We sell water safety gear from a catalogue to sailing schools, lifeguard clubs and small harbours, and they keep asking for a remote-controlled rescue buoy: throw it in, drive it to the person, bring them back holding on. One lifeguard has to carry it, so 17 kg at most, and no bigger than 1.2 x 0.95 x 0.25 m so that it fits the rack in a patrol truck. It gets thrown off quays up to 4 m high and may land either way up; it has to drive off regardless. I want 32 kg of spare buoyancy even after it's been holed, and 400 N straight back wherever the casualty hangs on while being towed.

Drive power is 1,800 W in total at 22.2 V nominal, to suit the 6 A charger that we already supply. Give me 15 minutes flat out, 2.5 m/s with nobody on it, and turning on the spot. Our handset works at 868 MHz and should reach it at 400 m. It lives in salt water and sun, and is rinsed and stored dry. Sealing is IP67. Children will grab it, so moving parts are guarded to ISO 13857 with children's reach, and it mustn't start up lying on the sand. It needs lights and reflective marking for dusk.

We'd build 1,000 a year. Parts and assembly should come to about 1,200 euros each, with the tooling paid off over three years; clubs won't pay for more. A club volunteer should be able to get at the drive and clear out weed with hand tools. How it's made, and by whom, is up to you.

The designer's answer:

The casualty decides the shape. Someone tired needs to get in close and hold on with both arms, so I want a horseshoe: a broad bow, two legs, and a bar across the gap. The load cases are then 32 kg of spare buoyancy, 400 N pulling aft on that bar, a flat landing from 4 m, and full power for 15 minutes.

**Two jets, and keeping them wet**

An open propeller is out with children's hands about, so the drive is a pump inside a guarded casing. One 1,800 W jet in the middle would blow at the casualty and need a rudder, which can't turn it on the spot, or a swivelling nozzle, which sand can jam. Two jets of 900 W, one at the end of each leg, steer by their difference. They sit 315 mm off the centre line and turn the buoy on the spot when opposed.

Floating is the harder problem. The plan area is about 0.42 m², so 14.6 kg floating level gives a mean draught of only 35 mm, rather more with the rounded bottom. The jets' axes lie 85 mm above the floor, at mid height so that either face will do. The buoy must therefore sit stern down. One battery in the bow is the obvious layout, but moving 3.7 kg of packs and cans forward by 450 mm shifts the centre of gravity about 110 mm toward the level float. I put one pack in the end of each leg instead. I estimate 11 degrees of trim and 30 mm of water over the blade tips, which a tank must confirm. The heavy current also stays short: each pack drives only its own motor, with 900 W / 22.2 V = 41 A through a plug rated for 45 A. A bow pack would send 81 A down the hull.

**A hull that still floats with a hole in it**

A hollow shell fails the holed case, so closed-cell foam fills it. Foam of 44 litres, about 4 litres of polyethylene and 2 litres of potted battery displace 50 kg of water; less 14.6 kg, that leaves about 35 kg.

At 1,000 a year the cost aim settles the process. A blow mould or a pair of injection moulds over a metre long is too much tool to pay off, and two shells would need a long welded seam. Rotational moulding needs only a light tool that parts at the jets' height, and gives hull, crossbar, handholds and rope eyes in one piece. The wall is 3.2 mm of HDPE backed by foam. The M5 inserts are moulded in, and blind, so that no screw pierces the skin. Shrinkage scatters them, so their screws pass 7 and 8 mm holes. The hatch seat is routed flat afterwards.

The crossbar is 36 mm across and spans about 380 mm. With 400 N in the middle the bending stress is 400 x 380 / 8 / 2,490 = 7.6 MPa if the legs hold its ends rigidly, and twice that if they don't. Rotomoulded polyethylene yields near 20 MPa in a quick pull, but it creeps under a tow of minutes and its wall varies, so the pessimistic case isn't shown to hold. Creep and the legs' stiffness have to be worked out, and the bar thickened if they ask for it.

The hatch lies on one face and may take the landing. Water at 4 m of fall has a dynamic pressure of 39 kPa; I allow 250 kPa for the slap. The ASA cover is 3.5 mm thick with cross ribs every 24 mm. Over the 92 mm opening the tips of ribs 16 mm deep would see about 35 MPa, which ASA bears once but not with much to spare. The buoy is thrown again and again, so the ribs are 24 mm deep, for which the tub has room. That nearly doubles their section modulus and brings the tips down to about 19 MPa. A bead on the cover then lands on the flange of the equipment tub, so the hull's seat shares the blow with the cover's stops at the six screws. Past the bead, though, the plain rim stands out 28 mm, and between the stops it would see 0.25 x 28² / 2 / (3.5² / 6) = 48 MPa without the gasket's help, over the 45 or so that ASA bears. It must be made thicker or ribbed before release.

**From battery to water**

The impeller sits straight on the motor shaft. At 1.25 N m and 5,500 rpm the shaft power is 1.25 x 576 = 720 W, believable from 900 W of input. A gearbox would buy a larger, slower impeller, but it lengthens the jet and is one more thing to wear.

The impeller is 87 mm across with 42 mm of pitch. Unslipped, it would pass 21 litres a second; I count on 18.5. The finger guard's bars leave about 3,100 mm² of the 72 mm nozzle open, so the water leaves at 6 m/s and the ideal thrust at rest is 1,000 x 0.0185² / 0.0031 = 110 N a jet; with the wakes behind the bars I count on about 100 N. I estimate 1.2 N m for this, close to the motor's rating, so the tank trial has to measure current as well as thrust. Five fixed vanes behind it take out the swirl.

The shaft is 316 stainless, 8 mm across in its two 608 bearings. The aft one is held both ways and takes the thrust; the forward one floats. At the 2.5 N m peak the section through the cross-pin hole sees about 40 MPa before stress concentration; tripled at the hole's edge that is 120, which 316 carries with its yield of about 205. Two greased lip seals run on hard chrome, because sand scores bare stainless.

Motor, speed controller and battery are all fixed to one aluminium bracket that closes the leg. Its aft side is wet. The speed controller sits on its dry side, and the battery's aluminium can slides over its forward spigot, so the cells' heat reaches the water too. In plastic the bracket would be cheaper, but the controller and pack would cook in foam. The motor can stands in the intake stream. Bracket, can and nose are turned, because their bearing seats and spigots must share one axis.

Round the motor goes a moulded ASA housing with four slotted panels. Duct, impellers and outlet ring are glass-filled nylon, for stiffness near the blades. These shapes would be slow to machine, and their moulds are small. Both jets share every piece except the impeller, which needs a second mould for the opposite hand; I accept that so the torques cancel.

**Leads, assembly and clearing weed**

The boards hang under the tub's roof in the bow, with the satellite receiver beside them and an upright 868 MHz dipole on the forward wall. The bow rides high whichever face is up, with only plastic and foam above and below the aerials. A harness runs from each leg through a 25 mm conduit whose 22 mm bore passes finished plugs. The power button releases both packs' switches, so it stops the drives as well as the logic. A water probe in each bracket, one low and one high, arms the jets.

The conduits and tub go in before the foam is poured round waxed cores. Motor, bracket and battery are built on the bench and slide into the leg as one unit, held by six screws. The casing follows on eight radial screws under the aft reflective band. To clear weed, a volunteer switches off at the button, peels the band, takes out those screws and draws the casing off; the price is a new band, and fresh barrier compound on the screws, each time.

**Against the brief**

- Size: met, about 1,090 x 824 x 218 mm over rope and knots, where 1,200 x 950 x 250 is allowed.
- Mass: met. My budget was 13 kg; the tally of pieces comes to an estimated 14.6 kg, over the budget but under 17.
- Spare buoyancy: met, about 35 kg with the hull holed.
- 400 N pull: not shown yet. The crossbar's 15 MPa at worst is under the 20 of a quick pull, but creep and wall scatter aren't in that sum; handholds, rope eyes and net are to be tested.
- Throw from 4 m: not met on paper. The cover's ribs hold, but its rim needs the change above; the 250 kPa is my assumption, and the throw is still to be tested.
- Driving either way up: to be tested. The 30 mm over the blades is a still-water estimate, and waves or full throttle could let air in.
- Power and voltage: met, 2 x 900 W at 22.2 V.
- Full power for 15 minutes: to be tested. The energy is there, 600 Wh / 1,800 W = 20 minutes, but the cells' temperature rise of 24 K is an estimate, and 900 W would take the battery plug past its 45 A once a pack sags below 20 V. The speed controller's limit on the pack's current is therefore set to 45 A. That costs no thrust, since on 20 V the motor turns at only 280 x 20 = 5,600 rpm even without load, and so draws less than 900 W with the impeller on; how much thrust is left in the fifteenth minute has to be measured.
- 2.5 m/s, turning on the spot and 400 m of radio range: to be tested.
- Charger: met. Each branch can take the whole 6 A.
- IP67: to be tested on every finished buoy.
- Guarding: met. The outlet slots are 7.3 mm wide and 67 mm from the blades, where 40 is asked; the intake slots are at most 5 mm wide and 28 mm away, where 20 is asked.
- No start on sand: to be tested. If the jets stayed armed for ten seconds after leaving the water, they could start on the beach unless the button had been pressed before lifting. So there is no wait: the control board cuts both jets as soon as both probes are dry. Trials must show how soon a lifted probe reads dry, and whether waves interrupt the drive.
- Lights and marking: marking met, with four reflective bands; the two 3 W lamps are to be tested. The lamps ride clear of the water, so they dim as they warm up. Metal at 70 °C burns a hand in about a second, so they are ordered with a cut-back that holds them to 45 °C, below the 48 °C which skin bears for ten minutes; the light left has to be measured.
- Salt and sun: to be tested. Stainless screws in aluminium rely on anodising, barrier compound and dry storage; there is no anode.
- Clearing weed with hand tools: met.
- 1,200 euros: not costed. The rotomoulded hull, shared jet pieces and catalogue motors, packs and seals serve it. Before release, parts and assembly need quotes, and the tooling has to be spread over three years' 3,000 buoys.
- 1,000 a year: the processes suit it. That is four or five hulls a working day, which one rotational mould can give.

design.py (build123d, millimetres) builds the pieces and their assembly, and ends with product, the parts list, where each made piece names the folder of its shop programs. Its other words: bodies: what moves as one, the first standing still; joins: how the copies of a body hold; joints: a tree, each at 0 in the pose drawn; flexible: thin and springy; cables: drawn only; order: each copy with the way it comes from, and how far; show: about six seconds of the product at work; in_place: wound, tied or threaded where it sits; carries: the load of its use; yearly: how many are made in a year; spec: the ratings, loads, sizes and flows of such a product; drives: what moves each axis; tools: tool points with their payload; balances: it walks, flies, swims or balances. Part 1 of 2:

FILE: design.py
import functools
import math

from build123d import *

# x points to starboard, y forward from the ends of the legs, z up; the hatch lies on the floor side.

LOW, HIGH = (Align.CENTER, Align.CENTER, Align.MIN), (Align.CENTER, Align.CENTER, Align.MAX)
PORT, STARBOARD = SIDES = (-1, 1)

# Hull
JET_X, MID = 315, 85  # the jets' axes; the mould parts at their height
WALL, EDGE_R, ROOT_R = 3.2, 7, 3  # foam backs the whole wall
# Upright sections from the starboard leg's end to the centre line: inner edge x, y; outer edge x, y; height above and below MID;
# the crown's share of the width; fullness (2 is an ellipse) of the inner side, the upper outer side and the lower outer side.
ROWS = [
    (242, -30, 391, -30, 77, 77, 0.5, 2, 2, 2),
    (237, 0, 393, 0, 78, 78, 0.5, 2, 2, 2),
    (232, 30, 395, 30, 79, 79, 0.5, 2, 2, 2),
    (223, 70, 400, 70, 80, 81, 0.5, 2, 2, 2),
    (216, 120, 406, 120, 81, 84, 0.5, 2.05, 2.05, 2.1),
    (211, 175, 410, 175, 82, 85, 0.5, 2.1, 2.1, 2.2),
    (210, 230, 411, 230, 82, 85, 0.5, 2.1, 2.1, 2.3),
    (210, 275, 411, 285, 82, 84, 0.5, 2.1, 2.1, 2.4),
    (210, 318, 412, 345, 82, 84, 0.5, 2.1, 2.1, 2.4),
    (206, 355, 409, 412, 82, 84, 0.49, 2.1, 2.1, 2.5),
    (193, 380, 400, 481, 82, 85, 0.47, 2.15, 2.15, 2.5),
    (172, 395, 379, 551, 82, 85, 0.44, 2.2, 2.2, 2.6),
    (149, 407, 343, 620, 82, 85, 0.41, 2.25, 2.2, 2.7),
    (126, 420, 298, 686, 82, 85, 0.38, 2.3, 2.2, 2.9),
    (101, 434, 243, 744, 82, 85, 0.36, 2.4, 2.25, 3),
    (71, 439, 172, 789, 82, 85, 0.35, 2.5, 2.25, 3),
    (37, 439, 90, 820, 82, 85, 0.34, 2.5, 2.25, 3),
    (0, 439, 0, 831, 82, 85, 0.34, 2.5, 2.3, 3),
]
ROUND_POINTS, SEAM = 40, 28  # points round a section, and the one at which its two curves meet
HUMP_H, HUMP_Y, HUMP_HALF, HUMP_LONG, HUMP_SWEEP = 50, 705, 190, 72, 450  # the swept crest on the bow
LEG_END, LEG_END_R = 0.5, 75.3  # the flat end of a leg, and its corner's radius from the jet's axis
BAR_D, BAR_Y, BAR_L = 36, 380, 530  # crossbar, which runs on into the legs
GRIP_AT, GRIP_TURN, GRIP_L, GRIP_W, GRIP_BAR = (335, 629), 35, 116, 24, 22  # handhold: its place on the rim, slot and bar
GRIP_THIN, GRIP_REACH = 0.42, 70  # the rim thins round a handhold
EYES = [((0, 827), 90), ((190, 775), 60), ((399, 478), 10)]  # rope eyes on the rim, and the way that they face
EYE_R, EYE_DEEP, EYE_WEB, EYE_D, EYE_IN = 22, 34, 21, 8, 19.5  # scallop, web and hole
BOSS_AT, BOSS_TOE, BOSS_PITCH, BOSS_D = (92, 806, MID + 41), 12, 24, 62  # lamp bosses
DIMPLE_X, DIMPLE_Y, DIMPLE_D = 50, 452, 36  # recesses for the button and the charging socket
DIMPLE_TILT = 25  # they look past the crossbar, toward the hatch face
FILL_AT = [(0, 738, 16), (-205, 490, 9)]  # recesses in the hatch face, where the foam is poured and its air leaves
PANEL_HOLE, WELD_D, WELD_T, SEAT_L, PLUG_L = 22, 30, 2, 10, 5  # spin-weld fittings: hole, flange, and the depth of a seat and of a plug
FITTING_D, FITTING_FLANGE, FITTING_KEY = 16, 26, 22  # lamps, button and socket: M16 x 1.5, sealing flange and hexagon
FITTING_RING, FITTING_GROOVE = (18, 1.5), (2, 1.15)  # their O-ring, and its groove's width and depth
BAND_Y, BAND_W, TAPE = 313, 30, 0.5  # forward reflective bands
FOAM_SHRINK, CHANNEL_D, WELL_D, WELL_Y, WELL_MOUTH = 1.5, 17, 90, 335, 18  # cored in the foam: ways for the leads, and a well in each leg
CONDUIT_D, CONDUIT_WALL, CONDUIT_Y, CONDUIT_L = 25, 1.5, 318, 321  # from each well to the tub
SPONGE, SQUEEZED, GASKET_W, GASKET_SHY = 4, 2.7, 6, 1  # leg gaskets: as cut, as fitted, width, distance from the opening
NUT_D, NUT_L, NUT_THREAD = 9, 10, 8.5  # blind M5 inserts, moulded into the hull
NUT_CLEARANCE, HATCH_CLEARANCE = 7, 8  # holes for their screws in bracket and cover, which take up the scatter in the hull's shrinkage

# Hatch and tub, on the face that lies on the floor
HATCH_Y, HATCH_L, HATCH_W, HATCH_R, SEAT_Z = 600, 280, 150, 24, 17
OPENING_L, OPENING_W, OPENING_R = 222, 92, 20
TRACK_W, TRACK_DEEP, TRACK_BEND = 27, 0.5, 12  # the seat is routed flat round the opening, but for a pad at each insert
HATCH_SPONGE, HATCH_SQUEEZED, HATCH_GASKET_W = 8, 5, 8
HATCH_GASKET_SHY, HATCH_GASKET_CLEAR, HATCH_GASKET_BEND = 17, 0.5, 4  # from the opening; from a stop; the inner radius where it swings in
HATCH_SCREW_X, HATCH_SCREW_OUT = 65, 19  # along the long sides, and outside the opening
HATCH_SCREWS = ([(x * HATCH_SCREW_X, y * (OPENING_W / 2 + HATCH_SCREW_OUT)) for x in SIDES for y in SIDES]
                + [(x * (OPENING_L / 2 + HATCH_SCREW_OUT), 0) for x in SIDES])
COVER_T, COVER_RIB, COVER_RIB_H, COVER_RIBS, STOP_D = 3.5, 2, 24, 8, 14  # 19 MPa in the ribs under 250 kPa of water
HATCH_WASHER = (15, 5.3, 2)
VENT_AT, VENT_D, VENT_BOSS, VENT_RING = (0, 21), 12, (18, 5), (12, 1.5)  # breather, M12 x 1.5
TUB_WALL, TUB_GAP, TUB_DRAFT, TUB_H, TUB_FLANGE = 2, 0.5, 1, 118, (3, 3.5)
LANDING_GAP = 0.5  # between the cover's bead and the tub's flange
TRACK_Z = SEAT_Z + TRACK_DEEP
TUB_Z, COVER_Z, ROOF_Z = TRACK_Z - TUB_FLANGE[1], TRACK_Z - HATCH_SQUEEZED, TUB_H - TUB_WALL
LEAD_Z = 62  # where the leads of lamps, button and socket enter the tub
BOARD_T, BOARD_R, BOARD_EDGE, BOARD_HOLE, POST_D, POST_H, BOARD_INSERT_L = 1.6, 2, 4, 3.2, 8, 6, 4
POWER_AT, POWER_SIZE = (38, 0), (64, 56)
CONTROL_AT, CONTROL_SIZE = (-48, 0), (100, 42)
BOARD_Z = ROOF_Z - POST_H
# Both aerials lie in the bow, which floats clear whichever face is up, with only plastic and foam above and below them.
GNSS_AT, GNSS_D, GNSS_H, AERIAL_X, AERIAL = (88, 0), 32, 10, -20, (80, 20, 1.2)

# Jets. Their pieces lie along z, which points aft from the leg's end; a name ending in _S is a station on it.
CLOCK = 30  # the upper intake panel is turned inboard
HOUSING_S, COLLAR_S, CONE_S, RING_S, END_S = 1.5, 22.5, 32.5, 225.5, 256.5
COLLAR_R, CONE_R, RING_R, END_R = 79, 75.8, 64.6, 62.6
HOUSING_WALL, PANEL_WALL, FLANGE_T = 2.7, 4, 3  # the intake bars bear a gripping hand
SLOTS, SLOT_W, SLOT_PITCH, SLOT_FROM, SLOT_TO = 8, 5, 9, 57, 163
RIB_S, RIB_W, RIB_TIP, RIB_H = 38, 25, 7, 1.8
FLUTE_S, FLUTE_R, FLUTE_DEEP = 230, 4, 1.6  # flutes in the outlet ring, in line with the ribs
AFT_BAND_S, AFT_BAND_W = 5, 17
LEG_OPENING, LEG_CIRCLE, LEG_ANGLES = 94, 118, (25, 75, 135, 195, 255, 315)  # the first hole is out of step, so a jet bolts on one way only
BRACKET_SCREW_L = 12
BRACKET_D, RIM_D, HUB_D, PILOT_S, WEB_S, RADIAL_S, RIM_S = 151, 134, 82, -4, 6, 10.5, 15
RADIAL_SPREAD, COLLAR_PLAY, DUCT_PLAY = 20, 0.15, 0.35  # two screws to each intake panel; play on a side
POCKET_D, FLOOR_S, SLEEVE_S = 75, 1, -14  # the bracket's dry pocket, whose wall is the battery can's spigot
PROBE_R, PROBE_L, PROBE_SEAL = 34, 22, (11, 8.25, 1)  # one of the two probes lies 80 mm under water, whichever face is up
PHASE_R, PHASE_D, PHASE_ANGLES = 17.5, 4.5, (-24, 0, 24)
ESC, ESC_X, ESC_EARS, ESC_BASE = (48, 32, 20), -8, 57, 3
# A battery lies in the end of each leg. Its weight trims the craft 11 degrees by the stern, which puts the blade tips 30 mm under water on either face,
# and its can leads the heat of the cells to the wetted bracket
BATTERY_D, BATTERY_L, BATTERY_S = 82, 165, -64  # 6S3P of 21700 cells, in two tiers of nine
CELL_CAN_D, CELL_CAN_WALL, CELL_CAN_PLAY, CELL_CAN_SCREW_S, POTTING_CAP = 88, 2, 0.3, -9, 3
HARNESS_D, HARNESS_R = 7, 37  # the harness is potted in a groove along the pack
# Keyed plugs: length, width, height, and how deep they sit; and the places of their sockets
XT90, PACK_PLUG, SIGNAL_PLUG, PROBE_PLUG = (21, 10, 18, 8), (16, 8, 12, 6), (9, 5, 10, 5), (3.6, 2.4, 10, 5)
XT90_X, SIGNAL_X, PACK_PLUG_AT = 9, -14, (13, 27)
PLUG_GRIP = 0.02
CAN_D, CAN_BORE, STATOR_D, CAN_S, SPIGOT_L, FIT = 56, 48, 50, 119, 9, 0.06
STACK_S, STACK_L, WINDING_L, STATOR_BORE, ROTOR_D, ROTOR_BORE = 48, 50, 9, 28, 27, 10
CORD, GROOVE_W, GROOVE_DEEP, GROOVE_IN = 2, 2.7, 1.5, 3  # static O-rings
NOSE_FLANGE_D, NOSE_FLANGE_T, NOSE_D, NOSE_CONE_D, NOSE_CONE_S, NOSE_S, NOSE_BORE = 74, 5, 34, 52, 140, 164, 18
TIE_CIRCLE, TIE_L, TIE_IN = 64, 125, 7
SHAFT_D, BEARING_D, BEARING_W, SEAL_D, SEAL_W = 8, 22, 7, 24, 7  # 608 bearings, DIN 3760 seals
FRONT_BEARING_S, AFT_BEARING_S = 17, 140
BORE_CLIP, SHAFT_CLIP = (23, 1.1, 1), (7.6, 0.9, 0.8)  # DIN 472 and DIN 471: groove diameter, groove width, ring
CLIP_S = AFT_BEARING_S + BEARING_W
SHAFT_BAR, SHAFT_NECK, SHAFT_S, KNURL_L = 12, 9.6, 212, 10
TIGHT, PRESS, SLIP = 0.005, 0.03, 0.03  # the shaft is over size under the bearings (k5) and at the rotor's knurl, and under size between
CHROME = 0.025  # hard chrome on the aft journal, for the seals' lips
PIN_D, PIN_L, PIN_S, PIN_SINK = 3, 20, 168, 4
IMPELLER_D = 87  # the tips clear the throat by 1 with all play taken up
IMPELLER_S, RETAINER_S, BLADES, BLADE_S, BLADE_WRAP, PITCH = 165, 202, 3, 178, 96, 42
BLADE_ROOT, BLADE_TIP, BLADE_EDGE, BLADE_LAND = 4, 2.2, 1.2, 2  # thicknesses along the axis; degrees of hub beyond a blade
RETAINER_D, RETAINER_BORE, RETAINER_L, NECK_D, NECK_W = 18, 8.1, 9, 7, 4.4
DUCT_S, THROAT_S, VANE_S, TAIL_S, THROAT_R, DUCT_WALL, VANES, DUCT_PILOT = 165, 176, 205, 243, 45, 3, 5, 1.5
RING_CIRCLE, RING_SCREWS, RING_WEB, NOZZLE_D, NOZZLE_S = 108, 6, 3.5, 72, 250
GUARD_BARS, GUARD_T, GUARD_S = 7, 2, 248  # slots of 7.3 at 67 from the blades: ISO 13857 asks 40 for children
BREAK, LEAD_IN = 0.5, (0.6, 1.5)  # chamfers of turned edges, and of bores that an O-ring enters
CLEARANCE = {3: 3.4, 4: 4.5}  # holes for screws
DRAFT = math.tan(math.radians(0.6))
ROPE_D = 6

TUB, COVER = Location((0, HATCH_Y, TUB_Z)), Location((0, HATCH_Y, COVER_Z))
CROSSBAR = Location((0, BAR_Y, MID), (0, 90, 0))
DOWN = Rot(0, 180, 0)
ESC_PLACE = Location((ESC_X, 0, FLOOR_S), (0, 0, -90)) * DOWN
BATTERY_PLACE = Pos(0, 0, BATTERY_S - BATTERY_L)
CELL_CAN_BORE, CELL_CAN_S = CELL_CAN_D - 2 * CELL_CAN_WALL, BATTERY_S - BATTERY_L - POTTING_CAP


def at_angle(r, degrees, z=0):
    return Vector(r * math.cos(math.radians(degrees)), r * math.sin(math.radians(degrees)), z)


def circle_of(diameter, count, start=0, z=0):
    return [at_angle(diameter / 2, start + 360 * k / count, z) for k in range(count)]


def jet(side):
    """Its x points to the water probe: low in the port jet, high in the starboard one."""
    return Location((side * JET_X, LEG_END, MID), (90, 0, 0)) * Rot(0, 0, side * (90 + CLOCK))


def boss(side):
    return Location((side * BOSS_AT[0], *BOSS_AT[1:]), (0, 0, -side * BOSS_TOE)) * Rot(BOSS_PITCH - 90, 0, 0)


def dimple(side):
    return Location((side * DIMPLE_X, DIMPLE_Y, MID), (90 + DIMPLE_TILT, 0, 0))


def rim_places(at, turn):
    """A place on the hull's rim and its mirror image, with x pointing outward."""
    return [Location((side * at[0], at[1], MID), (0, 0, 90 - side * (90 - turn))) for side in (SIDES if at[0] else SIDES[1:])]


def radial(r, degrees, z):
    """A place on a cylinder, with z pointing outward."""
    return Location(at_angle(r, degrees, z), (0, 0, degrees)) * Rot(0, 90, 0)


def round_opening(more):
    """Length, width and corner radius of an outline so far outside the hatch opening."""
    return OPENING_L + 2 * more, OPENING_W + 2 * more, OPENING_R + more


def round_screws(more, clear, bend):
    """Corners (x, y, radius) of an outline so far outside the hatch opening, which swings in at 45 degrees to pass each screw at the distance clear."""
    length, width, radius = round_opening(more)
    deep = more - HATCH_SCREW_OUT + clear * math.sqrt(2)
    swing = [(-deep, 0, bend), (0, deep, clear), (deep, 0, bend)]
    half = [(-length / 2, -width / 2, radius), *[(side * HATCH_SCREW_X + along, inward - width / 2, r) for side in SIDES for along, inward, r in swing],
            (length / 2, -width / 2, radius), *[(length / 2 - inward, along, r) for along, inward, r in swing]]
    return half + [(-x, -y, r) for x, y, r in half]


def tub_side(z):
    """How far the outside of the tub's long walls lies from its middle, at that height in it."""
    return OPENING_W / 2 - TUB_GAP - z * math.tan(math.radians(TUB_DRAFT))


def conduit_place(side):
    """From the well in a leg, along z, square at the tub's aft corner."""
    start = Vector(side * JET_X, CONDUIT_Y, MID)
    corner = Vector(side * (OPENING_L / 2 - OPENING_R), HATCH_Y - OPENING_W / 2 + OPENING_R, MID)
    return Location(Plane(start, x_dir=(0, 0, 1), z_dir=corner - start))


def lead_way(place):
    """The curve from a lamp, the button or the socket to its hole in the tub."""
    end, inward = math.copysign(1, place.position.Y - HATCH_Y), (place * Pos(0, 0, -1)).position - place.position
    hole = Vector(math.copysign(DIMPLE_X, place.position.X), HATCH_Y + end * (tub_side(LEAD_Z) - 2 * TUB_WALL), TUB_Z + LEAD_Z)
    start = place.position + inward * SEAT_L
    return Edge.make_bezier(start, start + inward * 55, hole + Vector(0, end * 45, 0), hole)


def board_holes(size):
    return [(x * (size[0] / 2 - BOARD_EDGE), y * (size[1] / 2 - BOARD_EDGE)) for x in (-1, 1) for y in (-1, 1)]


def board_place(at):
    """The boards hang under the tub's roof, with their parts toward the hatch."""
    return TUB * Pos(*at, BOARD_Z) * DOWN


def profile(*points):
    """A closed outline of (radius, z) points, to be revolved about z; a third number rounds that corner."""
    with BuildSketch(Plane.XZ, mode=Mode.PRIVATE) as outline:
        Polygon(*[point[:2] for point in points], align=None)
        for r, z, radius in (point for point in points if len(point) == 3):
            fillet(outline.vertices().sort_by_distance((r, z))[0], radius)
    return outline.sketch


def rounded_polygon(corners):
    with BuildSketch(mode=Mode.PRIVATE) as outline:
        Polygon(*[corner[:2] for corner in corners], align=None)
        for x, y, radius in corners:
            fillet(outline.vertices().sort_by_distance((x, y))[0], radius)
    return outline.sketch


def hexagon(across_flats, z, bore=0):
    with BuildSketch(Plane.XY.offset(z), mode=Mode.PRIVATE) as outline:
        RegularPolygon(across_flats / 2, 6, major_radius=False)
        if bore:
            Circle(bore / 2, mode=Mode.SUBTRACT)
    return outline.sketch


BOARD_SCREWS = [(at[0] + x, at[1] + y) for at, size in ((POWER_AT, POWER_SIZE), (CONTROL_AT, CONTROL_SIZE)) for x, y in board_holes(size)]
LEG_HOLES = [at_angle(LEG_CIRCLE / 2, angle) for angle in LEG_ANGLES]
TIE_HOLES = circle_of(TIE_CIRCLE, 4, 45)
RING_HOLES = circle_of(RING_CIRCLE, RING_SCREWS)
ESC_HOLES = [Vector(ESC_X, side * ESC_EARS / 2) for side in SIDES]
PHASE_HOLES = [at_angle(PHASE_R, angle) for angle in PHASE_ANGLES]
RADIAL_ANGLES = range(0, 360, 90)
HOUSING_ANGLES = [angle + side * RADIAL_SPREAD for angle in RADIAL_ANGLES for side in SIDES]
CELL_CAN_ANGLES = [angle + 45 for angle in RADIAL_ANGLES]
EYE_PLACES = [place for at, turn in EYES for place in rim_places(at, turn)]
HATCH_NUTS = [Pos(x, HATCH_Y + y, SEAT_Z) * DOWN for x, y in HATCH_SCREWS]
LEG_NUTS = [jet(side) * Pos(hole) for side in SIDES for hole in LEG_HOLES]
PANEL_PLACES = [place(side) for place in (boss, dimple) for side in SIDES]
FILL_PLACES = [Pos(at) * DOWN for at in FILL_AT]


# The hull and what is wrapped round or poured into it

def fair(rows):
    """Twice as many rows, on the cubic B-spline that the given ones control."""
    rows = [[2 * a - b for a, b in zip(rows[0], rows[1])], *rows, [2 * a - b for a, b in zip(rows[-1], rows[-2])]]
    out = []
    for k in range(1, len(rows) - 1):
        out.append([(a + 4 * b + c) / 6 for a, b, c in zip(*rows[k - 1:k + 2])])
        if k < len(rows) - 2:
            out.append([(a + 23 * b + 23 * c + d) / 48 for a, b, c, d in zip(*rows[k - 1:k + 3])])
    return out


def hull_section(row):
    xi, yi, xo, yo, top, bottom, crown, n_in, n_out, n_low = row
    inner, outer, points = Vector(xi, yi, MID), Vector(xo, yo, MID), []
    for c, s, _ in circle_of(2, ROUND_POINTS, 225):
        n = n_in if c < 0 else n_low if s < 0 else n_out
        reach = (abs(c) ** n + abs(s) ** n) ** (-1 / n)
        p = inner + (outer - inner) * (crown + reach * c * (1 - crown if c > 0 else crown))
        hump = HUMP_H * math.exp(-(p.X / HUMP_HALF) ** 2 - ((p.Y - HUMP_Y + p.X ** 2 / HUMP_SWEEP) / HUMP_LONG) ** 2)
        thin = 1 - GRIP_THIN * math.exp(-(math.dist((abs(p.X), p.Y), GRIP_AT) / GRIP_REACH) ** 2)
        points.append(p + Vector(0, 0, reach * s * thin * (top + hump if s > 0 else bottom)))
    return points


@functools.cache
def hull_body(inset):
    """The plain horseshoe, lofted from leg to leg, so far inside the skin."""
    grid = [hull_section(row) for row in fair(ROWS + [(-r[0], r[1], -r[2], *r[3:]) for r in ROWS[-2::-1]])]
    wires = []
    for i, section in enumerate(grid):
        before, after = grid[max(i - 1, 0)], grid[min(i + 1, len(grid) - 1)]
        across = (section[SEAM // 2] - section[0]).cross(section[SEAM] - section[0]).normalized()
        points = []
        for k, p in enumerate(section):
            way = section[(k + 1) % ROUND_POINTS] - section[k - 1]
            inward, normal = across.cross(way).normalized(), (after[k] - before[k]).cross(way).normalized()
            points.append(p + inward * (inset / abs(normal.dot(inward))))
        ways = [(points[k + 1] - points[k - 1]) / 2 for k in (0, SEAM)]
        curves = [(points[:SEAM + 1], ways), (points[SEAM:] + points[:1], ways[::-1])]
        wires.append(Wire([Edge.make_spline(p, w, parameters=list(range(len(p))), scale=False) for p, w in curves]))
    return Solid.make_loft(wires)


def leg_corner(inset):
    with BuildPart() as corner:
        with BuildSketch(Plane.XZ) as outline:
            r = LEG_END_R - 0.7 * inset
            Polygon((0, 40), (0, -inset), (r, -inset), (r + 12, -inset - 30), (100, -inset - 30), (100, 40), align=None)
            fillet(outline.vertices().sort_by_distance((r, -inset))[0], EDGE_R - inset)
        revolve(axis=Axis.Z)
    return corner.part


def eye_scallops(inset):
    with BuildPart() as scallops:
        with BuildSketch(Plane.XY.offset(EYE_WEB / 2 - inset)):
            with Locations((EYE_R - EYE_DEEP, 0)):
                Circle(EYE_R + inset)
        extrude(amount=120, taper=-3)
        fillet(scallops.edges().sort_by(Axis.Z)[0], ROOT_R + inset)
        mirror(about=Plane.XY)
    return scallops.part


def lamp_boss(inset):
    with BuildPart() as cone:
        with Locations((0, 0, -inset)):
            Cone(BOSS_D / 2 + 14 - inset, BOSS_D / 2 - inset, 70, align=HIGH)
        fillet(cone.edges().sort_by(Axis.Z)[-1], EDGE_R - inset)
    return cone.part


def panel_recess(inset):
    with BuildPart() as cone:
        with Locations((0, 0, -inset)):
            Cone(DIMPLE_D / 2 + inset, DIMPLE_D / 2 + 6 + inset, 40, align=LOW)
        fillet(cone.edges().sort_by(Axis.Z)[0], ROOT_R + inset)
    return cone.part


def hatch_recess(inset):
    with BuildPart() as recess:
        with BuildSketch(Plane.XY.offset(SEAT_Z + inset)):
            more = ROOT_R + 1 + inset
            RectangleRounded(HATCH_L + 2 * more, HATCH_W + 2 * more, HATCH_R + more)
        extrude(amount=-30, taper=-5)
        fillet(recess.faces().sort_by(Axis.Z)[-1].edges(), ROOT_R + inset)
    return recess.part


def nut_pocket(inset):
    cover = 0.95 * inset  # the powder lies thinner on an insert
    with BuildPart() as pocket:
        with Locations((0, 0, 1)):
            Cylinder(NUT_D / 2 + cover, NUT_L + 1 + cover, align=HIGH)
        fillet(pocket.edges().sort_by(Axis.Z)[0], ROOT_R + cover)
    return pocket.part


@functools.cache
def hull_form(inset):
    """The hull's outside as a solid, or with an inset of WALL the room within it."""
    edge, root = EDGE_R - inset, ROOT_R + inset
    corner, scallops, cone, recess, seat, pocket = (tool(inset) for tool in (leg_corner, eye_scallops, lamp_boss, panel_recess, hatch_recess, nut_pocket))
    with BuildPart() as form:
        add(hull_body(inset))
        with Locations(*map(jet, SIDES)):
            add(corner, mode=Mode.SUBTRACT)
        with BuildSketch(*rim_places(GRIP_AT, GRIP_TURN)):  # handholds
            with Locations((-GRIP_BAR - GRIP_W / 2, 0)):
                SlotOverall(GRIP_L + 2 * inset, GRIP_W + 2 * inset, rotation=90)
        extrude(amount=100, both=True, mode=Mode.SUBTRACT)
        fillet(form.edges(Select.NEW), edge + 1)
        with Locations(*EYE_PLACES):  # rope eyes, which do not open into the hull
            add(scallops, mode=Mode.SUBTRACT)
        fillet(form.edges(Select.NEW), edge - 0.5)
        with Locations(*[place * Pos(-EYE_IN, 0, 0) for place in EYE_PLACES]):
            Cylinder(EYE_D / 2 + inset, EYE_WEB + 4, mode=Mode.SUBTRACT)
        fillet(form.edges(Select.NEW), edge - 1)
        with Locations(CROSSBAR):
            Cylinder(BAR_D / 2 - inset, BAR_L)
        fillet(form.edges(Select.NEW), root)
        with Locations(*map(boss, SIDES)):
            add(cone)
        fillet(form.edges(Select.NEW), root)
        with Locations(*map(dimple, SIDES), *FILL_PLACES):
            add(recess, mode=Mode.SUBTRACT)
        fillet(form.edges(Select.NEW), edge)
        with Locations((0, HATCH_Y, 0)):
            add(seat, mode=Mode.SUBTRACT)
        fillet(form.edges(Select.NEW), edge)
        with Locations(*HATCH_NUTS, *LEG_NUTS):  # the wall grows over the inserts, so that no screw passes it
            add(pocket, mode=Mode.SUBTRACT)
        if inset:
            fillet(form.edges(Select.NEW), 2)
    return form.part


def make_hull():
    outside, room, track = hull_form(0), hull_form(WALL), rounded_polygon(round_screws(TRACK_W, STOP_D / 2, TRACK_BEND))
    with BuildPart() as hull:
        add(outside)
        add(room, mode=Mode.SUBTRACT)
        with BuildSketch(Location((0, HATCH_Y, SEAT_Z))):  # hatch opening
            RectangleRounded(OPENING_L, OPENING_W, OPENING_R)
        extrude(amount=2 * WALL, both=True, mode=Mode.SUBTRACT)
        with BuildSketch(Location((0, HATCH_Y, TRACK_Z))):  # the gasket's track
            add(track)
        extrude(amount=-WALL, mode=Mode.SUBTRACT)
        for places, d in ((map(jet, SIDES), LEG_OPENING), (PANEL_PLACES + FILL_PLACES, PANEL_HOLE)):
            with Locations(*places):
                Cylinder(d / 2, 4 * WALL, mode=Mode.SUBTRACT)
    return hull.part


def leg_slice(side, inset, start, length):
    body = hull_body(inset)
    with BuildPart(mode=Mode.PRIVATE) as part:
        add(body)
        with Locations((side * JET_X, start + length / 2, MID)):
            Box(280, length, 240, mode=Mode.INTERSECT)
    return part.part


def forward_band(side):
    over, under = leg_slice(side, -TAPE, BAND_Y, BAND_W), leg_slice(side, 0, BAND_Y - 1, BAND_W + 2)
    with BuildPart() as band:
        add(over)
        add(under, mode=Mode.SUBTRACT)
    return band.part


def make_port_band():
    return forward_band(PORT)


def make_starboard_band():
    return forward_band(STARBOARD)


def make_foam():
    """It fills the hull round tub, conduits and waxed cores, which are drawn out after the cure. It shrinks a little off the polyethylene"""
    room, tub, ways = hull_form(WALL + FOAM_SHRINK), tub_form(0), [lead_way(place) for place in PANEL_PLACES]
    with BuildPart() as foam:
        add(room)
        with Locations(TUB):
            add(tub, mode=Mode.SUBTRACT)
        with Locations(*map(jet, SIDES)):  # wells for the battery cans
            Cylinder(LEG_OPENING / 2 + 0.5, WELL_MOUTH, align=HIGH, mode=Mode.SUBTRACT)
            Cylinder(WELL_D / 2, WELL_Y, align=HIGH, mode=Mode.SUBTRACT)
        with Locations(*map(conduit_place, SIDES)):
            Cylinder(CONDUIT_D / 2, CONDUIT_L + 10, align=LOW, mode=Mode.SUBTRACT)
        for places, deep in ((PANEL_PLACES, SEAT_L), (FILL_PLACES, PLUG_L)):
            with Locations(*places):
                Cylinder(PANEL_HOLE / 2 + FOAM_SHRINK, deep + FOAM_SHRINK, align=HIGH, mode=Mode.SUBTRACT)
        for path in ways:  # a silicone hose keeps each lead's way open
            with BuildSketch(Plane(path @ 0, z_dir=path % 0)):
                Circle(CHANNEL_D / 2)
            sweep(path=path, mode=Mode.SUBTRACT)
    return foam.part


def make_conduit():
    with BuildPart() as conduit:
        Cylinder(CONDUIT_D / 2, CONDUIT_L, align=LOW)
        Hole(CONDUIT_D / 2 - CONDUIT_WALL)
    return conduit.part


# Hatch and equipment tub

HATCH_GASKET_OUTSIDE = round_screws(HATCH_GASKET_SHY + HATCH_GASKET_W, STOP_D / 2 + HATCH_GASKET_CLEAR, HATCH_GASKET_BEND + HATCH_GASKET_W)
HATCH_GASKET_INSIDE = round_screws(HATCH_GASKET_SHY, STOP_D / 2 + HATCH_GASKET_CLEAR + HATCH_GASKET_W, HATCH_GASKET_BEND)


def make_hatch_gasket():
    """It runs along the seat's root, where the wall of the recess keeps the polyethylene stiff, and passes inside each screw."""
    outside, inside = rounded_polygon(HATCH_GASKET_OUTSIDE), rounded_polygon(HATCH_GASKET_INSIDE)
    with BuildPart() as gasket:
        with BuildSketch():
            add(outside)
            add(inside, mode=Mode.SUBTRACT)
        extrude(amount=HATCH_SPONGE)
    return gasket.part


def make_hatch_cover(drilled=True):
    """Its inner face lies on z = 0. In a belly landing it comes down on the tub's flange, right beside the ends of its ribs."""
    rim = -TUB_GAP - TUB_WALL - 1
    rib_l, rib_w, _ = round_opening(rim - COVER_RIB / 2)
    with BuildPart() as cover:
        with BuildSketch():
            RectangleRounded(HATCH_L, HATCH_W, HATCH_R)
        extrude(amount=-COVER_T, taper=1.5)
        fillet(cover.faces().sort_by(Axis.Z)[0].edges(), 1)
        with Locations(*HATCH_SCREWS):  # stops for the gasket's squeeze
            Cone(STOP_D / 2, STOP_D / 2 - 0.1, SEAT_Z - COVER_Z, align=LOW)
        with BuildSketch():  # the bead that lands on the tub's flange
            RectangleRounded(*round_opening(COVER_RIB / 2))
            RectangleRounded(*round_opening(-COVER_RIB / 2), mode=Mode.SUBTRACT)
        extrude(amount=TUB_Z - COVER_Z - LANDING_GAP)
        with BuildSketch():  # a deep rim keeps the cover flat between the screws, and locates it in the tub's mouth
            RectangleRounded(*round_opening(rim))
        extrude(amount=COVER_RIB_H, taper=0.6)
        with BuildSketch():
            RectangleRounded(*round_opening(rim - COVER_RIB))
        extrude(amount=COVER_RIB_H, taper=-0.6, mode=Mode.SUBTRACT)
        with BuildSketch():
            Rectangle(rib_l, COVER_RIB)
            with GridLocations(rib_l / (COVER_RIBS + 1), 1, COVER_RIBS, 1):
                Rectangle(COVER_RIB, rib_w)
        extrude(amount=COVER_RIB_H, taper=0.6)
        with Locations(*HATCH_SCREWS):
            Cone(HATCH_CLEARANCE / 2 - 0.1, HATCH_CLEARANCE / 2 + 0.1, 4 * COVER_T, mode=Mode.SUBTRACT)
        with Locations(VENT_AT):  # the breather's boss: cored, then drilled and tapped
            Cone(VENT_BOSS[0] / 2, VENT_BOSS[0] / 2 - 0.1, VENT_BOSS[1], align=LOW)
            Cone(VENT_D / 2 - 1.2, VENT_D / 2 - 0.9, 4 * COVER_T, mode=Mode.SUBTRACT)
            if drilled:
                Hole(VENT_D / 2)
    return cover.part


@functools.cache
def tub_form(inset):
    """The tub without its flange."""
    with BuildPart() as form:
        with BuildSketch():
            RectangleRounded(*round_opening(-TUB_GAP - inset))
        extrude(amount=TUB_H - inset, taper=TUB_DRAFT)
        fillet(form.faces().sort_by(Axis.Z)[-1].edges(), 4 - inset)
    return form.part


def tub_holes():
    """Place and diameter of each hole in the tub's walls; z points inward."""
    leads = [(Location(Plane(path @ 1, z_dir=path % 1)) * Pos(0, 0, -2 * TUB_WALL), CHANNEL_D) for path in map(lead_way, PANEL_PLACES)]
    conduits = [(conduit_place(side) * Pos(0, 0, CONDUIT_L), CONDUIT_D - 2 * CONDUIT_WALL) for side in SIDES]
    return [(TUB.inverse() * place, d) for place, d in leads + conduits]


def make_tub(drilled=True):
    """It lines the hatch's well, and is foamed in."""
    outside, room = tub_form(0), tub_form(TUB_WALL)
    with BuildPart() as tub:
        with BuildSketch():
            RectangleRounded(*round_opening(TUB_FLANGE[0]))
        extrude(amount=TUB_FLANGE[1], taper=1)
        add(outside)
        add(room, mode=Mode.SUBTRACT)
        with Locations(*[(x, y, BOARD_Z) for x, y in BOARD_SCREWS]):  # posts for the boards' inserts
            Cone(POST_D / 2 - 0.1, POST_D / 2, POST_H, align=LOW)
            Cylinder(2, POST_H, align=LOW, mode=Mode.SUBTRACT)
        for place, d in tub_holes() if drilled else []:
            with Locations(place):
                Cylinder(d / 2, 2 * d, mode=Mode.SUBTRACT)
    return tub.part


def bare_board(size):
    with BuildPart() as board:
        with BuildSketch():
            RectangleRounded(*size, BOARD_R)
            with Locations(*board_holes(size)):
                Circle(BOARD_HOLE / 2, mode=Mode.SUBTRACT)
        extrude(amount=BOARD_T)
    return board.part


def make_power_board():
    return bare_board(POWER_SIZE)


def make_control_board():
    return bare_board(CONTROL_SIZE)


# Motor: all of it lies inside the jet housing

LEG_GASKET_D = LEG_OPENING + 2 * (GASKET_SHY + GASKET_W)


def make_leg_gasket():
    with BuildPart() as gasket:
        with BuildSketch():
            Circle(LEG_GASKET_D / 2)
            Circle(LEG_GASKET_D / 2 - GASKET_W, mode=Mode.SUBTRACT)
        extrude(amount=SPONGE)
    return gasket.part


def spigot(bore, foot, way):
    """The outline of a spigot from its foot to its tip, with the O-ring's groove and a lead-in."""
    r, floor = (bore - FIT) / 2, bore / 2 - GROOVE_DEEP
    steps = [(r, 0), (r, GROOVE_IN), (floor, GROOVE_IN), (floor, GROOVE_IN + GROOVE_W), (r, GROOVE_IN + GROOVE_W), (r, SPIGOT_L - BREAK), (r - BREAK, SPIGOT_L)]
    return [(x, foot + way * z) for x, z in steps]


# Turned outlines, as (radius, station)
PILOT_R, CHANNEL_R, SEAT_R = LEG_OPENING / 2 - 0.8, LEG_GASKET_D / 2 + 0.3, BEARING_D / 2
FLANGE_S, NECK_S = CAN_S + NOSE_FLANGE_T, RETAINER_S + (RETAINER_L - NECK_W) / 2
TIGHT_R, JOURNAL_R, KNURL_R, BOND_R = (SHAFT_D + TIGHT) / 2, (SHAFT_D - SLIP / 3) / 2 - CHROME, (ROTOR_BORE + PRESS) / 2, (ROTOR_BORE - SLIP) / 2
SLEEVE_R = (CELL_CAN_BORE - CELL_CAN_PLAY) / 2
BRACKET_POCKET = [(POCKET_D / 2 + BREAK, SLEEVE_S), (POCKET_D / 2, SLEEVE_S + BREAK), (POCKET_D / 2, FLOOR_S)]
BRACKET_FRONT = [(SLEEVE_R - 1, SLEEVE_S), (SLEEVE_R, SLEEVE_S + 1), (SLEEVE_R, PILOT_S), (PILOT_R - 1, PILOT_S), (PILOT_R, PILOT_S + 1), (PILOT_R, 0),
                 (BRACKET_D / 2 - HOUSING_S, 0), (BRACKET_D / 2, HOUSING_S)]
BRACKET_RIM = [(BRACKET_D / 2, RIM_S - BREAK), (BRACKET_D / 2 - BREAK, RIM_S)]
BRACKET_SPIGOT = spigot(CAN_BORE, RIM_S, 1)
BRACKET_SEAT = [(SEAT_R + BREAK, RIM_S + SPIGOT_L), (SEAT_R, RIM_S + SPIGOT_L - BREAK), (SEAT_R, FRONT_BEARING_S - 1)]
CAN_INSIDE = [(STATOR_D / 2 + LEAD_IN[0], CAN_S), (STATOR_D / 2, CAN_S - LEAD_IN[1]), (STATOR_D / 2, STACK_S), (CAN_BORE / 2, STACK_S),
              (CAN_BORE / 2, RIM_S + LEAD_IN[1]), (CAN_BORE / 2 + LEAD_IN[0], RIM_S)]
NOSE_SPIGOT = spigot(STATOR_D, CAN_S, -1)
NOSE_OUTSIDE = [(NOSE_D / 2 - BREAK, NOSE_S), (NOSE_D / 2, NOSE_S - BREAK), (NOSE_D / 2, NOSE_CONE_S), (NOSE_CONE_D / 2, FLANGE_S),
                (NOSE_FLANGE_D / 2 - BREAK, FLANGE_S), (NOSE_FLANGE_D / 2, FLANGE_S - BREAK), (NOSE_FLANGE_D / 2, CAN_S)]
SEAL_S = NOSE_S - 2 * SEAL_W
NOSE_SEAT = [(SEAL_D / 2 + 0.3, NOSE_S), (SEAL_D / 2, NOSE_S - 0.8), (SEAL_D / 2, SEAL_S), (SEAT_R + 0.3, SEAL_S), (SEAT_R, SEAL_S - 0.3),
             (SEAT_R, AFT_BEARING_S), (NOSE_BORE / 2, AFT_BEARING_S)]
SHAFT_FRONT = [(TIGHT_R - BREAK, FRONT_BEARING_S), (TIGHT_R, FRONT_BEARING_S + BREAK), (TIGHT_R, FRONT_BEARING_S + BEARING_W),
               (SHAFT_BAR / 2, FRONT_BEARING_S + BEARING_W)]
SHAFT_MIDDLE = [(SHAFT_NECK / 2, AFT_BEARING_S), (SHAFT_NECK / 2, STACK_S + STACK_L + 1), (BOND_R, STACK_S + STACK_L), (BOND_R, STACK_S + KNURL_L + 1),
                (KNURL_R, STACK_S + KNURL_L), (KNURL_R, STACK_S), (SHAFT_BAR / 2, STACK_S)]
SHAFT_AFT = [(JOURNAL_R - 0.7, SHAFT_S), (JOURNAL_R, SHAFT_S - 2), (JOURNAL_R, CLIP_S + SHAFT_CLIP[1]), (TIGHT_R, CLIP_S), (TIGHT_R, AFT_BEARING_S)]
SHAFT_GROOVES = [(NECK_D, NECK_S, NECK_W), (SHAFT_CLIP[0], CLIP_S, SHAFT_CLIP[1])]  # diameter, station, width: for the set screws and the circlip
TIE_TAP, ESC_TAP = (8.2, 9.6), (6, 7.2)  # depth of thread and of drill


def make_motor_bracket():
    """It shuts the leg, carries motor, jet housing and battery, and cools the speed controller and the battery's can."""
    with BuildPart() as bracket:
        revolve(profile((0, FLOOR_S), *BRACKET_POCKET[::-1], *BRACKET_FRONT, *BRACKET_RIM, *BRACKET_SPIGOT, *BRACKET_SEAT, (0, BRACKET_SEAT[-1][1])), Axis.Z)
        with BuildSketch(Plane.XY.offset(RIM_S)):
            Circle(RIM_D / 2)
            Circle(HUB_D / 2, mode=Mode.SUBTRACT)
        extrude(amount=WEB_S - RIM_S, mode=Mode.SUBTRACT)
        with BuildSketch():  # the gasket's channel sets its squeeze; the face round it bears on the leg
            Circle(CHANNEL_R)
            Circle(PILOT_R, mode=Mode.SUBTRACT)
        extrude(amount=SQUEEZED, mode=Mode.SUBTRACT)
        for holes, d in ((LEG_HOLES, NUT_CLEARANCE), (PHASE_HOLES, PHASE_D), ([(PROBE_R, 0)], 6)):
            with Locations(*holes):
                Hole(d / 2)
        with Locations(*[Pos(hole.X, hole.Y, RIM_S) for hole in TIE_HOLES]):  # M4, blind
            Cylinder(2, TIE_TAP[1], align=HIGH, mode=Mode.SUBTRACT)
        with Locations(*[Pos(hole.X, hole.Y, FLOOR_S) for hole in ESC_HOLES]):  # M3, blind
            Cylinder(1.5, ESC_TAP[1], align=LOW, mode=Mode.SUBTRACT)
        with Locations(*[radial(BRACKET_D / 2, angle, RADIAL_S) for angle in HOUSING_ANGLES]):  # M4, through the rim
            Cylinder(2, BRACKET_D - RIM_D + 2, mode=Mode.SUBTRACT)
        with Locations(*[radial(SLEEVE_R, angle, CELL_CAN_SCREW_S) for angle in CELL_CAN_ANGLES]):  # M3, through the pocket's wall
            Cylinder(1.5, 2 * SLEEVE_R - POCKET_D + 2, mode=Mode.SUBTRACT)
    return bracket.part


def make_battery_can():
    """It goes onto the bracket with heat paste: 0.8 W/K to the water holds the cells' rise to 24 K over a whole discharge at full power."""
    with BuildPart() as can:
        with Locations((0, 0, PILOT_S)):
            Cylinder(CELL_CAN_D / 2, PILOT_S - CELL_CAN_S, align=HIGH)
            Hole(CELL_CAN_BORE / 2)
        with Locations(*[radial(CELL_CAN_D / 2, angle, CELL_CAN_SCREW_S) for angle in CELL_CAN_ANGLES]):
            Hole(CLEARANCE[3] / 2, 2 * CELL_CAN_WALL)
    return can.part


def make_motor_can():
    with BuildPart() as can:
        revolve(profile((CAN_D / 2, RIM_S), (CAN_D / 2, CAN_S), *CAN_INSIDE), Axis.Z)
    return can.part


def make_motor_nose():
    """It holds the thrust bearing and the two shaft seals."""
    with BuildPart() as nose:
        revolve(profile(*NOSE_SPIGOT[::-1], *NOSE_OUTSIDE[::-1], *NOSE_SEAT, (NOSE_BORE / 2, CAN_S - SPIGOT_L)), Axis.Z)
        with Locations((0, 0, CLIP_S)):
            Cylinder(BORE_CLIP[0] / 2, BORE_CLIP[1], align=LOW, mode=Mode.SUBTRACT)
        with Locations(*[Pos(hole.X, hole.Y, FLANGE_S) for hole in TIE_HOLES]):
            Hole(CLEARANCE[4] / 2)
    return nose.part


def make_shaft():
    with BuildPart() as shaft:
        revolve(profile((0, FRONT_BEARING_S), *SHAFT_FRONT, *SHAFT_MIDDLE[::-1], *SHAFT_AFT[::-1], (0, SHAFT_S)), Axis.Z)
        for d, s, width in SHAFT_GROOVES:
            revolve(profile((d / 2, s), (SHAFT_D, s), (SHAFT_D, s + width), (d / 2, s + width)), Axis.Z, mode=Mode.SUBTRACT)
        with Locations(*[radial(JOURNAL_R, angle, PIN_S) for angle in (0, 180)]):  # countersunk, so that its edges spare the seals
            CounterSinkHole(PIN_D / 2, PIN_SINK / 2, SHAFT_D, 90)
    return shaft.part


def make_retainer():
    with BuildPart() as retainer:
        Cylinder(RETAINER_D / 2, RETAINER_L, align=LOW)
        Hole(RETAINER_BORE / 2)
        chamfer(retainer.edges().filter_by(GeomType.CIRCLE), BREAK)
        with Locations(radial(0, 0, RETAINER_L / 2)):  # two opposed M4 set screws
            Hole(2)
    return retainer.part


# Pump

def blade_height(angle):
    return BLADE_S + PITCH * angle / 360


def parting_runs():
    """Rows (angle, station) of the impeller's parting: up along each blade, and down again before the next."""
    step, first, last = 360 / BLADES, -BLADE_LAND, BLADE_WRAP + BLADE_LAND
    up = [(first + (last - first) * k / 10, blade_height(first + (last - first) * k / 10)) for k in range(11)]
    down = [(last + (step + first - last) * k / 4, blade_height(last + (first - last) * k / 4)) for k in range(5)]
    return [[(angle + n * step, z) for angle, z in run] for n in range(BLADES) for run in (up, down)]


def swept_round(hand, sections):
    """A loft through (angle, outline) sections in planes through the axis."""
    return Solid.make_loft([Wire.make_polygon([at_angle(r, hand * angle, z) for r, z in outline]) for angle, outline in sections])


def impeller_blades(hand):
    sections = []
    for k in range(13):
        z, swell = blade_height(BLADE_WRAP * k / 12), math.sin(math.pi * k / 12)
        root, tip = ((BLADE_EDGE + (t - BLADE_EDGE) * swell) / 2 for t in (BLADE_ROOT, BLADE_TIP))
        sections.append((BLADE_WRAP * k / 12, [(NOSE_D / 2 - 1.5, z - root), (IMPELLER_D / 2, z - tip), (IMPELLER_D / 2, z + tip),
                                               (NOSE_D / 2 - 1.5, z + root)]))
    return [swept_round(hand, [(angle + 360 * n / BLADES, outline) for angle, outline in sections]) for n in range(BLADES)]


HUB_SHELL, HUB_BOSS, HUB_BORE, HUB_WEB_S = 14, 7, 8.1, PIN_S + PIN_D / 2  # radii of the cored hub, its bore and its web


def impeller(hand):
    r = NOSE_D / 2
    rim = lambda z: [(HUB_SHELL - 2, IMPELLER_S), (r - DRAFT * (z - IMPELLER_S), IMPELLER_S), (r, z), (r - DRAFT * (RETAINER_S - z), RETAINER_S),
                     (HUB_SHELL - 2, RETAINER_S)]
    shell, blades = [swept_round(hand, [(angle, rim(z)) for angle, z in run]) for run in parting_runs()], impeller_blades(hand)
    with BuildPart() as wheel:
        add(shell)  # its draft falls away from the parting
        with Locations((0, 0, IMPELLER_S)):
            Cylinder(HUB_SHELL - 1, RETAINER_S - IMPELLER_S, align=LOW)
        add(blades)
        with BuildSketch(Plane.XY.offset(RETAINER_S)):
            Circle(HUB_SHELL)
            Circle(HUB_BOSS, mode=Mode.SUBTRACT)
        extrude(amount=HUB_WEB_S + 3 - RETAINER_S, taper=0.6, mode=Mode.SUBTRACT)
        with BuildSketch(Plane.XY.offset(IMPELLER_S)):
            Circle(HUB_SHELL)
            Circle(HUB_BOSS, mode=Mode.SUBTRACT)
            Rectangle(3 * HUB_SHELL, PIN_D + 4.6, mode=Mode.SUBTRACT)
        extrude(amount=HUB_WEB_S - IMPELLER_S, taper=1, mode=Mode.SUBTRACT)
        with BuildSketch(Plane.XY.offset(IMPELLER_S)):  # the cross pin drives in this slot
            Rectangle(2 * HUB_SHELL - 1, PIN_D + 0.2)
        extrude(amount=HUB_WEB_S - IMPELLER_S, taper=0.6, mode=Mode.SUBTRACT)
        with Locations((0, 0, IMPELLER_S)):
            Hole(HUB_BORE / 2)
    return wheel.part


def make_port_impeller():
    return impeller(PORT)


def make_starboard_impeller():
    return impeller(STARBOARD)


def cone_radius(s):
    return CONE_R + (RING_R - CONE_R) * (s - CONE_S) / (RING_S - CONE_S)


DUCT_END_S = RING_S + DUCT_PILOT
DUCT_END_R = THROAT_R + DRAFT * (DUCT_END_S - VANE_S)
DUCT_SEAT_R = THROAT_R + DUCT_WALL + DUCT_PLAY  # the bores of housing and ring that centre the duct
BELL_R = cone_radius(DUCT_S + DUCT_WALL) - PANEL_WALL - 0.35
POST_S, INSERT_L = RING_S - FLANGE_T, 6


def duct_tube():
    """The bell mouth, which shuts the space round the duct, and the throat."""
    mouth, bell = THROAT_R + DRAFT * (VANE_S - THROAT_S), THROAT_S - DUCT_S
    outer = THROAT_R + DUCT_WALL + DRAFT * (DUCT_END_S - THROAT_S)
    with BuildPart() as tube:
        with BuildSketch(Plane.XZ):
            with BuildLine():
                Polyline((mouth + bell, DUCT_S + DUCT_WALL), (BELL_R, DUCT_S + DUCT_WALL), (BELL_R, DUCT_S), (mouth + bell, DUCT_S))
                RadiusArc((mouth + bell, DUCT_S), (mouth, THROAT_S), bell)
                Polyline((mouth, THROAT_S), (THROAT_R, VANE_S), (DUCT_END_R, DUCT_END_S), (THROAT_R + DUCT_WALL, DUCT_END_S), (outer, THROAT_S))
                RadiusArc((outer, THROAT_S), (mouth + bell, DUCT_S + DUCT_WALL), DUCT_WALL - bell)
            make_face()
        revolve(axis=Axis.Z)
    return tube.part


def make_duct():
    r, tube = NOSE_D / 2, duct_tube()
    with BuildPart() as duct:
        add(tube)
        with BuildSketch(Plane.XY.offset(VANE_S)):  # vanes that take the swirl out
            with PolarLocations((r + THROAT_R - 1) / 2, VANES, 90):
                Rectangle(THROAT_R - r + 4, 2.6)
        extrude(amount=POST_S - VANE_S, taper=2)
        revolve(profile((r, VANE_S), (r - 1.5, POST_S), (4, TAIL_S), (0, TAIL_S), (0, TAIL_S - 3), (2.6, TAIL_S - 3), (r - 4.2, POST_S - 0.8),
                        (r - 2.8, VANE_S)), Axis.Z)
        with Locations(*[Pos(hole.X, hole.Y, POST_S) for hole in RING_HOLES]):  # posts for the outlet ring's screws
            Cone(4.7, 4.1, POST_S - DUCT_S - DUCT_WALL + 0.3, align=HIGH)
        with BuildSketch(Plane.XY.offset(THROAT_S - 5)):  # webs that tie them to the throat
            with PolarLocations(THROAT_R + DUCT_WALL + 1.2, RING_SCREWS):
                Rectangle(4.6, 3)
        extrude(amount=POST_S - THROAT_S + 5, taper=0.6)
        with Locations(*[Pos(hole.X, hole.Y, POST_S) for hole in RING_HOLES]):
            Cylinder(2, INSERT_L + 2, align=HIGH, mode=Mode.SUBTRACT)
            with Locations((0, 0, -INSERT_L - 2)):
                Cone(2.7, 2.15, POST_S - DUCT_S - INSERT_L - 2, align=HIGH, mode=Mode.SUBTRACT)
    return duct.part

def housing_room():
    """The inside of the jet housing, from its mouth through its flange"""
    bore, stop = BRACKET_D / 2 + COLLAR_PLAY, COLLAR_R - 4.5
    collar = [(bore + 0.7, HOUSING_S), (bore + DRAFT * (RIM_S - HOUSING_S - 0.5), HOUSING_S + 0.5), (bore, RIM_S), (stop, RIM_S), (stop - 0.1, COLLAR_S + 2)]
    cone = [(CONE_R - HOUSING_WALL, CONE_S), *[(cone_radius(s) - PANEL_WALL, s) for s in (SLOT_FROM - 5, DUCT_S + DUCT_WALL)],
            (cone_radius(POST_S) - HOUSING_WALL, POST_S, 1.2)]
    with BuildPart() as room:
        with BuildSketch(Plane.XY.offset(CONE_S)):  # the wall is cored out behind each rib
            with PolarLocations(RING_R, 4, 45):
                Rectangle(2 * RIB_W, RIB_W - 5)
        extrude(amount=POST_S - CONE_S, taper=2.3)
        revolve(profile((0, CONE_S), (CONE_R - HOUSING_WALL - 0.1, CONE_S), (cone_radius(POST_S) - HOUSING_WALL - 0.1, POST_S), (0, POST_S)), Axis.Z,
                mode=Mode.INTERSECT)
        with Locations((0, 0, POST_S - 3)):
            Cylinder(COLLAR_R, 3, align=LOW, mode=Mode.SUBTRACT)
        revolve(profile((0, HOUSING_S), *collar, *cone, (DUCT_SEAT_R, POST_S), (DUCT_SEAT_R, RING_S), (0, RING_S)), Axis.Z)
    return room.part


def housing_rib():
    sections = []
    for s, width, height in ((RIB_S - 2, RIB_W - 3, -0.3), (RIB_S + 1, RIB_W, RIB_H), (RING_S - 2, RIB_TIP, 0.2)):
        r = cone_radius(s)
        foot, top = math.degrees(width / 2 / r), math.degrees((width / 2 - 2.5) / r)
        corners = [at_angle(r + height, top, s), at_angle(r - 1, foot, s), at_angle(r - 1, -foot, s), at_angle(r + height, -top, s)]
        crown = Edge.make_three_point_arc(corners[-1], at_angle(r + height, 0, s), corners[0])
        sections.append(Wire([crown, *(Edge.make_line(a, b) for a, b in zip(corners, corners[1:]))]))
    return Solid.make_loft(sections, ruled=True)


SINK_R, SINK_D = COLLAR_R - 0.2, 9.4  # the radial screws lie just under the band


def make_jet_housing(full=0, drilled=True):
    """full: what its mould adds to the slotted wall."""
    rib, room = housing_rib(), housing_room()
    with BuildPart() as housing:
        revolve(profile((0, HOUSING_S), (0, RING_S), (RING_R + full, RING_S), (CONE_R + full, CONE_S), (COLLAR_R, COLLAR_S), (COLLAR_R, HOUSING_S + 1),
                        (COLLAR_R - 1, HOUSING_S)), Axis.Z)
        add(room, mode=Mode.SUBTRACT)
        with PolarLocations(0, 4, 45):
            add(rib)
        with BuildSketch(*[radial(COLLAR_R, angle, (SLOT_FROM + SLOT_TO) / 2) for angle in RADIAL_ANGLES]):  # intake panels
            with GridLocations(1, SLOT_PITCH, 1, SLOTS):
                SlotOverall(SLOT_TO - SLOT_FROM - 2 * full, SLOT_W - 2 * full)
        extrude(amount=-28, taper=1, mode=Mode.SUBTRACT)
        if drilled:
            with Locations(*[radial(COLLAR_R, angle, RADIAL_S) for angle in HOUSING_ANGLES]):
                CounterSinkHole(CLEARANCE[4] / 2, SINK_D / 2, 6, 90)
        with Locations(*[Pos(hole.X, hole.Y, RING_S) for hole in RING_HOLES]):
            Hole(CLEARANCE[3] / 2, FLANGE_T)
    return housing.part


def nozzle_bore():
    return [(DUCT_SEAT_R, RING_S), (DUCT_SEAT_R, DUCT_END_S), (DUCT_END_R, DUCT_END_S), (NOZZLE_D / 2, NOZZLE_S), (NOZZLE_D / 2 - 0.1, END_S)]


def make_outlet_ring():
    r, web = NOZZLE_D / 2, RING_S + RING_WEB
    with BuildPart() as ring:
        revolve(profile(*nozzle_bore(), (r + 2.4, END_S), (r + 2.8, NOZZLE_S + 0.5), (DUCT_END_R + 2.6, web, 0.8), (RING_R - 4.4, web, 1),
                        (END_R - 2, END_S), (END_R - 0.6, END_S), (END_R, END_S - 0.6), (RING_R, RING_S + 2), (RING_R, RING_S)), Axis.Z)
        with BuildSketch(Plane.XY.offset(web)):  # the skirt is thicker behind each flute
            with PolarLocations(END_R - 2.5, 4, 45):
                Rectangle(2.4, 2 * FLUTE_R + 1)
        extrude(amount=END_S - web, taper=0.6)
        lean = math.degrees(math.atan2(RING_R - END_R, END_S - RING_S))
        with Locations(*[Location(at_angle(RING_R + FLUTE_R - FLUTE_DEEP, angle + 45, FLUTE_S), (0, 0, angle + 45)) * Rot(0, -lean, 0)
                         for angle in RADIAL_ANGLES]):
            Cone(FLUTE_R, FLUTE_R + 0.3, END_S - RING_S, align=LOW, mode=Mode.SUBTRACT)
        with BuildSketch(Plane.XY.offset(END_S)):  # finger guard
            with GridLocations((NOZZLE_D + GUARD_T) / (GUARD_BARS + 1), 1, GUARD_BARS, 1):
                Rectangle(GUARD_T, 2 * NOZZLE_D)
            Rectangle(2 * NOZZLE_D, GUARD_T)
            Circle(r + 1.6, mode=Mode.INTERSECT)
        extrude(amount=GUARD_S - END_S, taper=2)
        with Locations(*[Pos(hole.X, hole.Y, web) for hole in RING_HOLES]):
            Hole(CLEARANCE[3] / 2)
    return ring.part


# Bought parts, to their catalogue sizes; but for the bands and knots

def tube_of(outer, bore, length, edge=0):
    with BuildPart() as tube:
        Cylinder(outer / 2, length, align=LOW)
        Hole(bore / 2)
        if edge:
            chamfer(tube.edges().filter_by(GeomType.CIRCLE), edge)
    return tube.part


def make_aft_band():
    return tube_of(2 * (COLLAR_R + TAPE), 2 * COLLAR_R, AFT_BAND_W)


def socket_screw(d, length, head, key):
    """head: the outline of the head as (radius, z), from the shank upward."""
    tip = 0.12 * d
    with BuildPart() as screw:
        revolve(profile((0, -length), (d / 2 - tip, -length), (d / 2, tip - length), *head, (0, head[-1][1])), Axis.Z)
        extrude(hexagon(key, head[-1][1]), -0.45 * d, mode=Mode.SUBTRACT)
    return screw.part


def cap_screw(d, length):
    head, key = {3: (5.5, 2.5), 4: (7, 3), 5: (8.5, 4)}[d]
    return socket_screw(d, length, [(d / 2, 0), (head / 2, 0), (head / 2, 0.9 * d), (head / 2 - 0.1 * d, d)], key)


def make_hatch_screw():
    return socket_screw(5, 16, [(2.5, 0), (4.75, 0), (4.75, 0.4), (4.3, 1.1), (3.3, 2.1), (1.9, 2.75)], 3)


def make_bracket_screw():
    """Its flange covers the bracket's wide hole."""
    return socket_screw(5, BRACKET_SCREW_L, [(2.5, 0), (5.9, 0), (5.9, 1), (4.25, 1), (3.3, 2.1), (1.9, 2.75)], 3)


def make_can_screw():
    return socket_screw(3, 6, [(1.5, 0), (2.85, 0), (2.85, 0.25), (2.6, 0.66), (1.15, 1.65)], 2)


def make_housing_screw():
    return socket_screw(4, 10, [(2, -2.48), (4.48, 0)], 2.5)


def make_set_screw():
    return socket_screw(4, 5, [(2, 0)], 2)


def make_tie_rod():
    with BuildPart() as rod:
        Cylinder(2, TIE_L, align=HIGH)
        chamfer(rod.edges().filter_by(GeomType.CIRCLE), 0.48)
    return rod.part


def make_tie_nut():
    with BuildPart() as nut:
        extrude(hexagon(7, 0), 3.2)
        revolve(profile((0, 3.2), (3.3, 3.2), (3.3, 4.5), (2.8, 5), (0, 5)), Axis.Z)
        Hole(2)
    return nut.part


def make_board_screw():
    with BuildPart() as screw:
        revolve(profile((0, -6), (1.15, -6), (1.5, -5.64), (1.5, 0), (2.8, 0), (2.8, 1.1), (1.6, 2.4), (0, 2.4)), Axis.Z)
        with Locations((0, 0, 2.4), Location((0, 0, 2.4), (0, 0, 90))):
            Box(3, 0.7, 1.3, align=HIGH, mode=Mode.SUBTRACT)
    return screw.part


def insert(d, length):
    with BuildPart() as part:
        Cylinder(d / 2 + 0.5, length, align=HIGH)
        Hole(d / 2)
    return part.part


def make_hull_insert():
    with BuildPart() as nut:
        Cylinder(NUT_D / 2, NUT_L, align=HIGH)
        fillet(nut.edges().sort_by(Axis.Z)[0], ROOT_R)
        Cylinder(2.5, NUT_THREAD, align=HIGH, mode=Mode.SUBTRACT)
    return nut.part


def make_cross_pin():
    """A spring pin, whose slit lies in the line of its load."""
    with BuildPart() as pin:
        Cylinder(PIN_D / 2, PIN_L, align=HIGH)
        chamfer(pin.edges().filter_by(GeomType.CIRCLE), 0.6, 0.3)
        Hole(PIN_D / 2 - 0.6)
        with Locations((0, -PIN_D / 2, 0)):
            Box(0.36, PIN_D, PIN_L, align=HIGH, mode=Mode.SUBTRACT)
    return pin.part


def o_ring(inside, cord=CORD):
    with BuildPart() as ring:
        Torus((inside + cord) / 2, cord / 2)
    return ring.part


def make_bearing_inner():
    return tube_of(12.5, SHAFT_D, BEARING_W, 0.3)


def make_bearing_outer():
    return tube_of(BEARING_D, 13, BEARING_W, 0.3)
